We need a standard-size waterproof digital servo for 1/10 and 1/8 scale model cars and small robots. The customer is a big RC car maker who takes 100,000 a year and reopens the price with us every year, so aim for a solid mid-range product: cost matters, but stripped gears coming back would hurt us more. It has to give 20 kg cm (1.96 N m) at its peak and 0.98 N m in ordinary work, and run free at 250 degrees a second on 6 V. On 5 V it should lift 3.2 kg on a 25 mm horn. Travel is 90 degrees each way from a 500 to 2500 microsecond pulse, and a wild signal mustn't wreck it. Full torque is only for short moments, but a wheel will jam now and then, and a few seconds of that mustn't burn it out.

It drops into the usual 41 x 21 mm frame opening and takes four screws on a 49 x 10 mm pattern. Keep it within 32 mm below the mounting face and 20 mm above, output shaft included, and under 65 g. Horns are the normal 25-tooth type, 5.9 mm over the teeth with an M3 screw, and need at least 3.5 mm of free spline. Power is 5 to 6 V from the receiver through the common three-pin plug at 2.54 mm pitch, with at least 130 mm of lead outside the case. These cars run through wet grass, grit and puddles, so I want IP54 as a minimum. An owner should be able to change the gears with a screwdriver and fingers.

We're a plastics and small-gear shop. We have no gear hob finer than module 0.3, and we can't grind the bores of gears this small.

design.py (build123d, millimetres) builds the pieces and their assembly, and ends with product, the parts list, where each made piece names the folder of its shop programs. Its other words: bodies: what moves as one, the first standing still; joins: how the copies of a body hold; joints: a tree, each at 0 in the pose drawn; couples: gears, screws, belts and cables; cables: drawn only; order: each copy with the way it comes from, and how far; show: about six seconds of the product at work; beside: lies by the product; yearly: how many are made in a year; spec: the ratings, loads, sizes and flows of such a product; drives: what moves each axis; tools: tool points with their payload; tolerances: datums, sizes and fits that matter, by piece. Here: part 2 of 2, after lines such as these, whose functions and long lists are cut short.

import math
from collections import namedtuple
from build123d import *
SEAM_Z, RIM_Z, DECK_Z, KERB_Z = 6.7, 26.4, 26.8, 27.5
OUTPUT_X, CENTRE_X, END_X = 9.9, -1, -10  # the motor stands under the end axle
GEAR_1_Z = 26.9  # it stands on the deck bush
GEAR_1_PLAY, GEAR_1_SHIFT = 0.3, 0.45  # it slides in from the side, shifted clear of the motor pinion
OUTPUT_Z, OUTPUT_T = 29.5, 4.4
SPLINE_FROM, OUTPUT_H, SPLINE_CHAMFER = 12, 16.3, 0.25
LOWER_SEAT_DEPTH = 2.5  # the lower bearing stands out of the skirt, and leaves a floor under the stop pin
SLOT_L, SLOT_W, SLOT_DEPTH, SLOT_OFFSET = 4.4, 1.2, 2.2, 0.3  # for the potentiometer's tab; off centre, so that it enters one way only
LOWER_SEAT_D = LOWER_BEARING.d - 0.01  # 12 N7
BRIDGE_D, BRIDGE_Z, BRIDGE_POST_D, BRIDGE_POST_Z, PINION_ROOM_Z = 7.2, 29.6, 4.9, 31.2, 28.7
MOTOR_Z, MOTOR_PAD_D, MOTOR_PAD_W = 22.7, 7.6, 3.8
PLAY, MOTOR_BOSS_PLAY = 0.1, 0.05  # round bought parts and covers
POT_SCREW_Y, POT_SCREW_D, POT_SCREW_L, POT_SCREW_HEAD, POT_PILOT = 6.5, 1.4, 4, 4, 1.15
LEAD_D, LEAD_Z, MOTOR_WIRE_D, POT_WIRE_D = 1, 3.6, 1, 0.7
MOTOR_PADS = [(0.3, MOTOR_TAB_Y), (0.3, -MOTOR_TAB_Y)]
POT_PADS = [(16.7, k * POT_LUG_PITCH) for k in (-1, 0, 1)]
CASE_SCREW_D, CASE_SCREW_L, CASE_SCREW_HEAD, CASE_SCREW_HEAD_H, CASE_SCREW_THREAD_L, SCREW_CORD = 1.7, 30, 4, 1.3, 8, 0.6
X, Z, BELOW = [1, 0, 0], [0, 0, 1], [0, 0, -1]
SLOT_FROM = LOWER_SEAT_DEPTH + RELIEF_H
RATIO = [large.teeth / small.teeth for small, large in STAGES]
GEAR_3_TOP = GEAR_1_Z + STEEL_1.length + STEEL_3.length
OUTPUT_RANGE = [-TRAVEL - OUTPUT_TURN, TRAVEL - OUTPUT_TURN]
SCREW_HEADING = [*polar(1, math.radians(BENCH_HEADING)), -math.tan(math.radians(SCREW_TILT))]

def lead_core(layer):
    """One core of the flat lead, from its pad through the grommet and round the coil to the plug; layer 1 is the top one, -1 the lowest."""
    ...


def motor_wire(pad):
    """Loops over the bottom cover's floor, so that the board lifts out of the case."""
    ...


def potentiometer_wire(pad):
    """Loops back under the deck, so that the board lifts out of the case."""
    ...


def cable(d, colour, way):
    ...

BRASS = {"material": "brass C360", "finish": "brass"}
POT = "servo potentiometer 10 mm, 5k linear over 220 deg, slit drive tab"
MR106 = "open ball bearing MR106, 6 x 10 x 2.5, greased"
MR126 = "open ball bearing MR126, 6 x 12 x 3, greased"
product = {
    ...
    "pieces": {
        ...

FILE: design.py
        "Motor pinion": {"bought": "brass motor pinion, module 0.2, 14 teeth, for a 1.5 shaft", **BRASS},
        "Plug": {"bought": "servo supply lead, 3 x 24 AWG, 165 mm, with JR-type DC plug, 6 V 3 A", "material": "PA6", "finish": "black plastic", "grams": 2},
        "Potentiometer": {"bought": POT, "material": "PBT-GF30", "finish": "dark grey plastic", "grams": 1},
        "Potentiometer shaft": {"bought": POT, "material": "steel", "finish": "steel", "grams": 0.6},
        "Bearing inner": {"bought": MR106, "material": "bearing steel", "finish": "dark steel", "grams": 0.3},
        "Bearing outer": {"bought": MR106, "material": "bearing steel", "finish": "steel", "grams": 0.3},
        "Lower bearing inner": {"bought": MR126, "material": "bearing steel", "finish": "dark steel", "grams": 0.6},
        "Lower bearing outer": {"bought": MR126, "material": "bearing steel", "finish": "steel", "grams": 0.6},
        "Centre axle": {"bought": "hardened and ground pin 1.5 f6 x 16, bearing steel at 60 HRC", "material": "hardened steel", "finish": "steel"},
        "End axle": {"bought": "hardened and ground pin 1.5 f6 x 10, bearing steel at 60 HRC, one end knurled", "material": "hardened steel", "finish": "steel"},
        "Stop pin": {"bought": "hardened dowel pin 2 m6 x 4, steel at 60 HRC", "material": "hardened steel", "finish": "steel"},
        "Motor screw": {"bought": "ISO7045 M1.6x6", "finish": "nickel"},
        "Potentiometer screw": {"bought": "washer-head tapping screw 1.4 x 4", "material": "steel", "finish": "zinc steel",
                                "threads": [{"male": True, "d": POT_SCREW_D, "pitch": -0.45, "from": [0, 0, 0], "to": [0, 0, -POT_SCREW_L]}]},
        "Case screw": {"bought": "washer-head tapping screw 1.7 x 30, threaded 8", "material": "steel", "finish": "zinc steel",
                       "threads": [{"male": True, "d": CASE_SCREW_D, "pitch": -0.6, "from": [0, 0, CASE_SCREW_THREAD_L - CASE_SCREW_L], "to": [0, 0, -CASE_SCREW_L]}]},
        "Shaft ring": {"bought": "ORING 5.8x1", "material": "rubber NBR", "finish": "black rubber"},
        "Screw ring": {"bought": "ORING 1.7x0.6", "material": "rubber NBR", "finish": "black rubber"},
        "Case ring": {"bought": "square-cut sealing ring 33 x 0.45 x 0.85, NBR 60", "material": "rubber NBR", "finish": "black rubber"},
    },
    "bodies": {
        "case": ["Middle case-1", "Lower bearing inner-1", "Bearing outer-1"],
        "output": ["Output gear-1", "Stop pin-1", "Lower bearing outer-1", "Bearing inner-1", "Shaft ring-1", "Potentiometer shaft-1"],
        "gear 3": ["Wheel 3-1", "Pinion 3-1"],
        "gear 2": ["Wheel 2-1", "Pinion 2-1"],
        "gear 1": ["Wheel 1-1", "Pinion 1-1"],
        "rotor": ["Motor shaft-1", "Motor pinion-1"],
    },
    "joins": [
        *[[f"Pinion {k}-1", f"Wheel {k}-1", "press"] for k in (1, 2, 3)],
        ["Motor pinion-1", "Motor shaft-1", "press"],
        ["Deck bush-1", "Middle case-1", "press"],
        ["End axle-1", "Middle case-1", "press"],
        ["Lower bearing outer-1", "Output gear-1", "press"],
        ["Stop pin-1", "Output gear-1", "press"],
        ["Axle bush-1", "Top cover-1", "press"],
        ["Axle bush-2", "Top cover-1", "press"],
        ["Middle case-1", "Bottom cover-1", "rests"],
        # These lie in their seats until the top cover shuts them in, and come out by hand for a change of gears.
        ["Centre axle-1", "Middle case-1", "rests"],
        ["Bearing inner-1", "Output gear-1", "rests"],
        # Both rings are smaller than their seats, and grip them all round.
        ["Shaft ring-1", "Output gear-1", "press"],
        ["Case ring-2", "Middle case-1", "press"],
    ],
    # The top cover holds the gears down and carries the upper ends of all three shafts; the servo takes load only when it is on.
    # The output's range is the controller's. The stop pin meets a lug of the top cover 7 degrees past each end, 13 before the potentiometer's track ends.
    "joints": [
        {"name": "output", "type": "hinge", "on": "case", "moves": "output", "at": [OUTPUT_X, 0, OUTPUT_Z], "axis": Z, "range": OUTPUT_RANGE},
        {"name": "gear 3", "type": "hinge", "on": "case", "moves": "gear 3", "at": [CENTRE_X, 0, GEAR_3_TOP], "axis": Z},
        {"name": "gear 2", "type": "hinge", "on": "case", "moves": "gear 2", "at": [END_X, 0, BRIDGE_POST_Z], "axis": Z},
        {"name": "gear 1", "type": "hinge", "on": "case", "moves": "gear 1", "at": [CENTRE_X, 0, GEAR_1_Z], "axis": Z},
        {"name": "rotor", "type": "hinge", "on": "case", "moves": "rotor", "at": [END_X, 0, MOTOR_Z], "axis": Z},
    ],
    "couples": [
        {"follows": "gear 3", "drive": "output", "ratio": -RATIO[3], "between": ["Pinion 3-1", "Output gear-1"]},
        {"follows": "gear 2", "drive": "gear 3", "ratio": -RATIO[2], "between": ["Pinion 2-1", "Wheel 3-1"]},
        {"follows": "gear 1", "drive": "gear 2", "ratio": -RATIO[1], "between": ["Pinion 1-1", "Wheel 2-1"]},
        {"follows": "rotor", "drive": "gear 1", "ratio": -RATIO[0], "between": ["Motor pinion-1", "Wheel 1-1"]},
    ],
    # Rated torque takes 1.1 A, and is for short duty. Peak is the torque at the board's limit of 2.1 A: 8.2 N mm x 310 x 0.77 for four greased stages.
    "drives": [{"joint": "output", "by": ["Motor-1", "Motor shaft-1"], "rated": 0.98, "peak": 1.96, "speed": 250, "brake": False}],
    "tools": [{"on": "Output gear-1", "at": [OUTPUT_X, 0, OUTPUT_Z + OUTPUT_H], "payload_kg": 3.2}],
    "beside": ["Top cover-1", "Axle bush-1", "Axle bush-2", *[f"Case screw-{k}" for k in (1, 2, 3, 4)], *[f"Screw ring-{k}" for k in (1, 2, 3, 4)]],
    # Rails: 5 to 6 V, 2.1 A at most, from the receiver by the red and brown cores (24 AWG) to J1; 3.3 V, 10 mA, from U2 on the board.
    # Motor: bridge Q1 to Q4, by two 24 AWG wires from M1. Potentiometer: 3.3 V and the converter of U1, by three 30 AWG wires from RV1.
    # U1 holds the bridge to 2.1 A by shunt R10, falls back to 0.5 A after 3 s of stall, and cuts the motor at 70 C on thermistor R11 beside its can.
    # The wires are soldered at both ends. The lead is bonded into its grommet with sealant, so that a pull on it goes into the case.
    # Command pulse: the orange core, to U1. There is no brake, fan or stop button: the bridge shorts the motor, and a stop cuts the supply outside.
    "cables": [
        *[cable(LEAD_D, colour, lead_core(layer)) for colour, layer in (("orange", 1), ("red", 0), ("brown", -1))],
        *[cable(MOTOR_WIRE_D, colour, motor_wire(pad)) for colour, pad in zip(("red", "black"), MOTOR_PADS)],
        *[cable(POT_WIRE_D, colour, potentiometer_wire(pad)) for colour, pad in zip(("green", "yellow", "red"), POT_PADS)],
    ],
    "order": [
        {"put": ["Middle case-1"]},
        {"put": ["Deck bush-1"], "from": Z, "travel": 10},
        {"group": "motor", "steps": [{"put": ["Motor-1", "Motor shaft-1"]}, {"put": ["Motor pinion-1"], "from": Z, "travel": 5}]},
        {"put": ["@motor"], "from": BELOW, "travel": 25},
        {"put": ["Motor screw-1", "Motor screw-2"], "from": Z, "travel": 10},
        # The case lies mouth up from here until its bottom cover is on. The potentiometer comes with its three wires.
        {"put": ["Potentiometer-1", "Potentiometer shaft-1"], "from": BELOW, "travel": 30},
        {"put": ["Potentiometer screw-1", "Potentiometer screw-2"], "from": BELOW, "travel": 20},
        {"put": ["Case ring-1"], "from": BELOW, "travel": 5},
        # Board, grommet and plug come as one loom: on the bench the lead's bare end has gone through the grommet, and it and the motor's wires
        # are soldered to the board. The five joints that are left, on the board's outer face and the motor's tabs, lie open in the case's mouth.
        {"put": ["Control board-1", "Grommet-1", "Plug-1"], "from": BELOW, "travel": 10},
        # The cover's open notch slides over the grommet.
        {"put": ["Bottom cover-1"], "from": BELOW, "travel": 10},
        # Every bore, axle, thrust face and mesh, and the shaft ring, is greased as it goes in: 0.1 g of lithium grease
        {"group": "gear 1", "steps": [{"put": ["Wheel 1-1"]}, {"put": ["Pinion 1-1"], "from": Z, "travel": 5}]},
        {"put": ["@gear 1"], "path": [[GEAR_1_SHIFT, 0, 0], [0, 0, KERB_Z - GEAR_1_Z + PLAY / 2], [0, -20, 0]]},
        {"put": ["Centre axle-1"], "from": Z, "travel": 12},
        {"put": ["End axle-1"], "from": Z, "travel": 10},
        {"group": "gear 2", "steps": [{"put": ["Wheel 2-1"]}, {"put": ["Pinion 2-1"], "from": Z, "travel": 5}]},
        {"put": ["@gear 2"], "from": Z, "travel": 15},
        {"group": "output", "steps": [{"put": ["Output gear-1"]}, {"put": ["Stop pin-1"], "from": Z, "travel": 15},
                                      {"put": ["Lower bearing inner-1", "Lower bearing outer-1"], "from": BELOW, "travel": 5}]},
        {"put": ["@output"], "from": Z, "travel": 12},
        {"group": "gear 3", "steps": [{"put": ["Wheel 3-1"]}, {"put": ["Pinion 3-1"], "from": BELOW, "travel": 5}]},
        {"put": ["@gear 3"], "from": Z, "travel": 18},
        {"put": ["Bearing inner-1", "Bearing outer-1"], "from": Z, "travel": 10},
        {"put": ["Shaft ring-1"], "from": Z, "travel": 8},
        {"put": ["Case ring-2"], "from": Z, "travel": 22},
        {"group": "top cover", "steps": [{"put": ["Top cover-1"]}, {"put": ["Axle bush-1", "Axle bush-2"], "from": BELOW, "travel": 15}]},
        {"put": ["@top cover"], "from": Z, "travel": 50},
        *[{"group": f"screw {k}", "steps": [{"put": [f"Case screw-{k}"]}, {"put": [f"Screw ring-{k}"], "from": SCREW_HEADING, "travel": 32}]} for k in (1, 2, 3, 4)],
        *[{"put": [f"@screw {k}"], "from": Z, "travel": 50} for k in (1, 2, 3, 4)],
    ],
    "show": [{"move": {"output": OUTPUT_RANGE[1]}, "seconds": 1}, {"move": {"output": OUTPUT_RANGE[0]}, "seconds": 3}, {"move": {"output": 0}, "seconds": 2}],
    # The lower bearing's seat is 12 N7, and the drive slot grips the potentiometer's tab at every size.
    "tolerances": {
        "Output gear": {"features": [{"at": [LOWER_SEAT_D / 2, 0, LOWER_SEAT_DEPTH / 2], "size": [-0.013, 0.005]},
                                     *[{"at": [0, SLOT_OFFSET + side * SLOT_W / 2, SLOT_FROM + SLOT_DEPTH / 2], "place": 0.01} for side in (1, -1)]]},
    },
    "spec": {"grams": 57, "volts": 6, "loads": [{"joint": "output", "newton_metres": 1.96}], "mates": [["Output gear-1", "M3"]]},
}
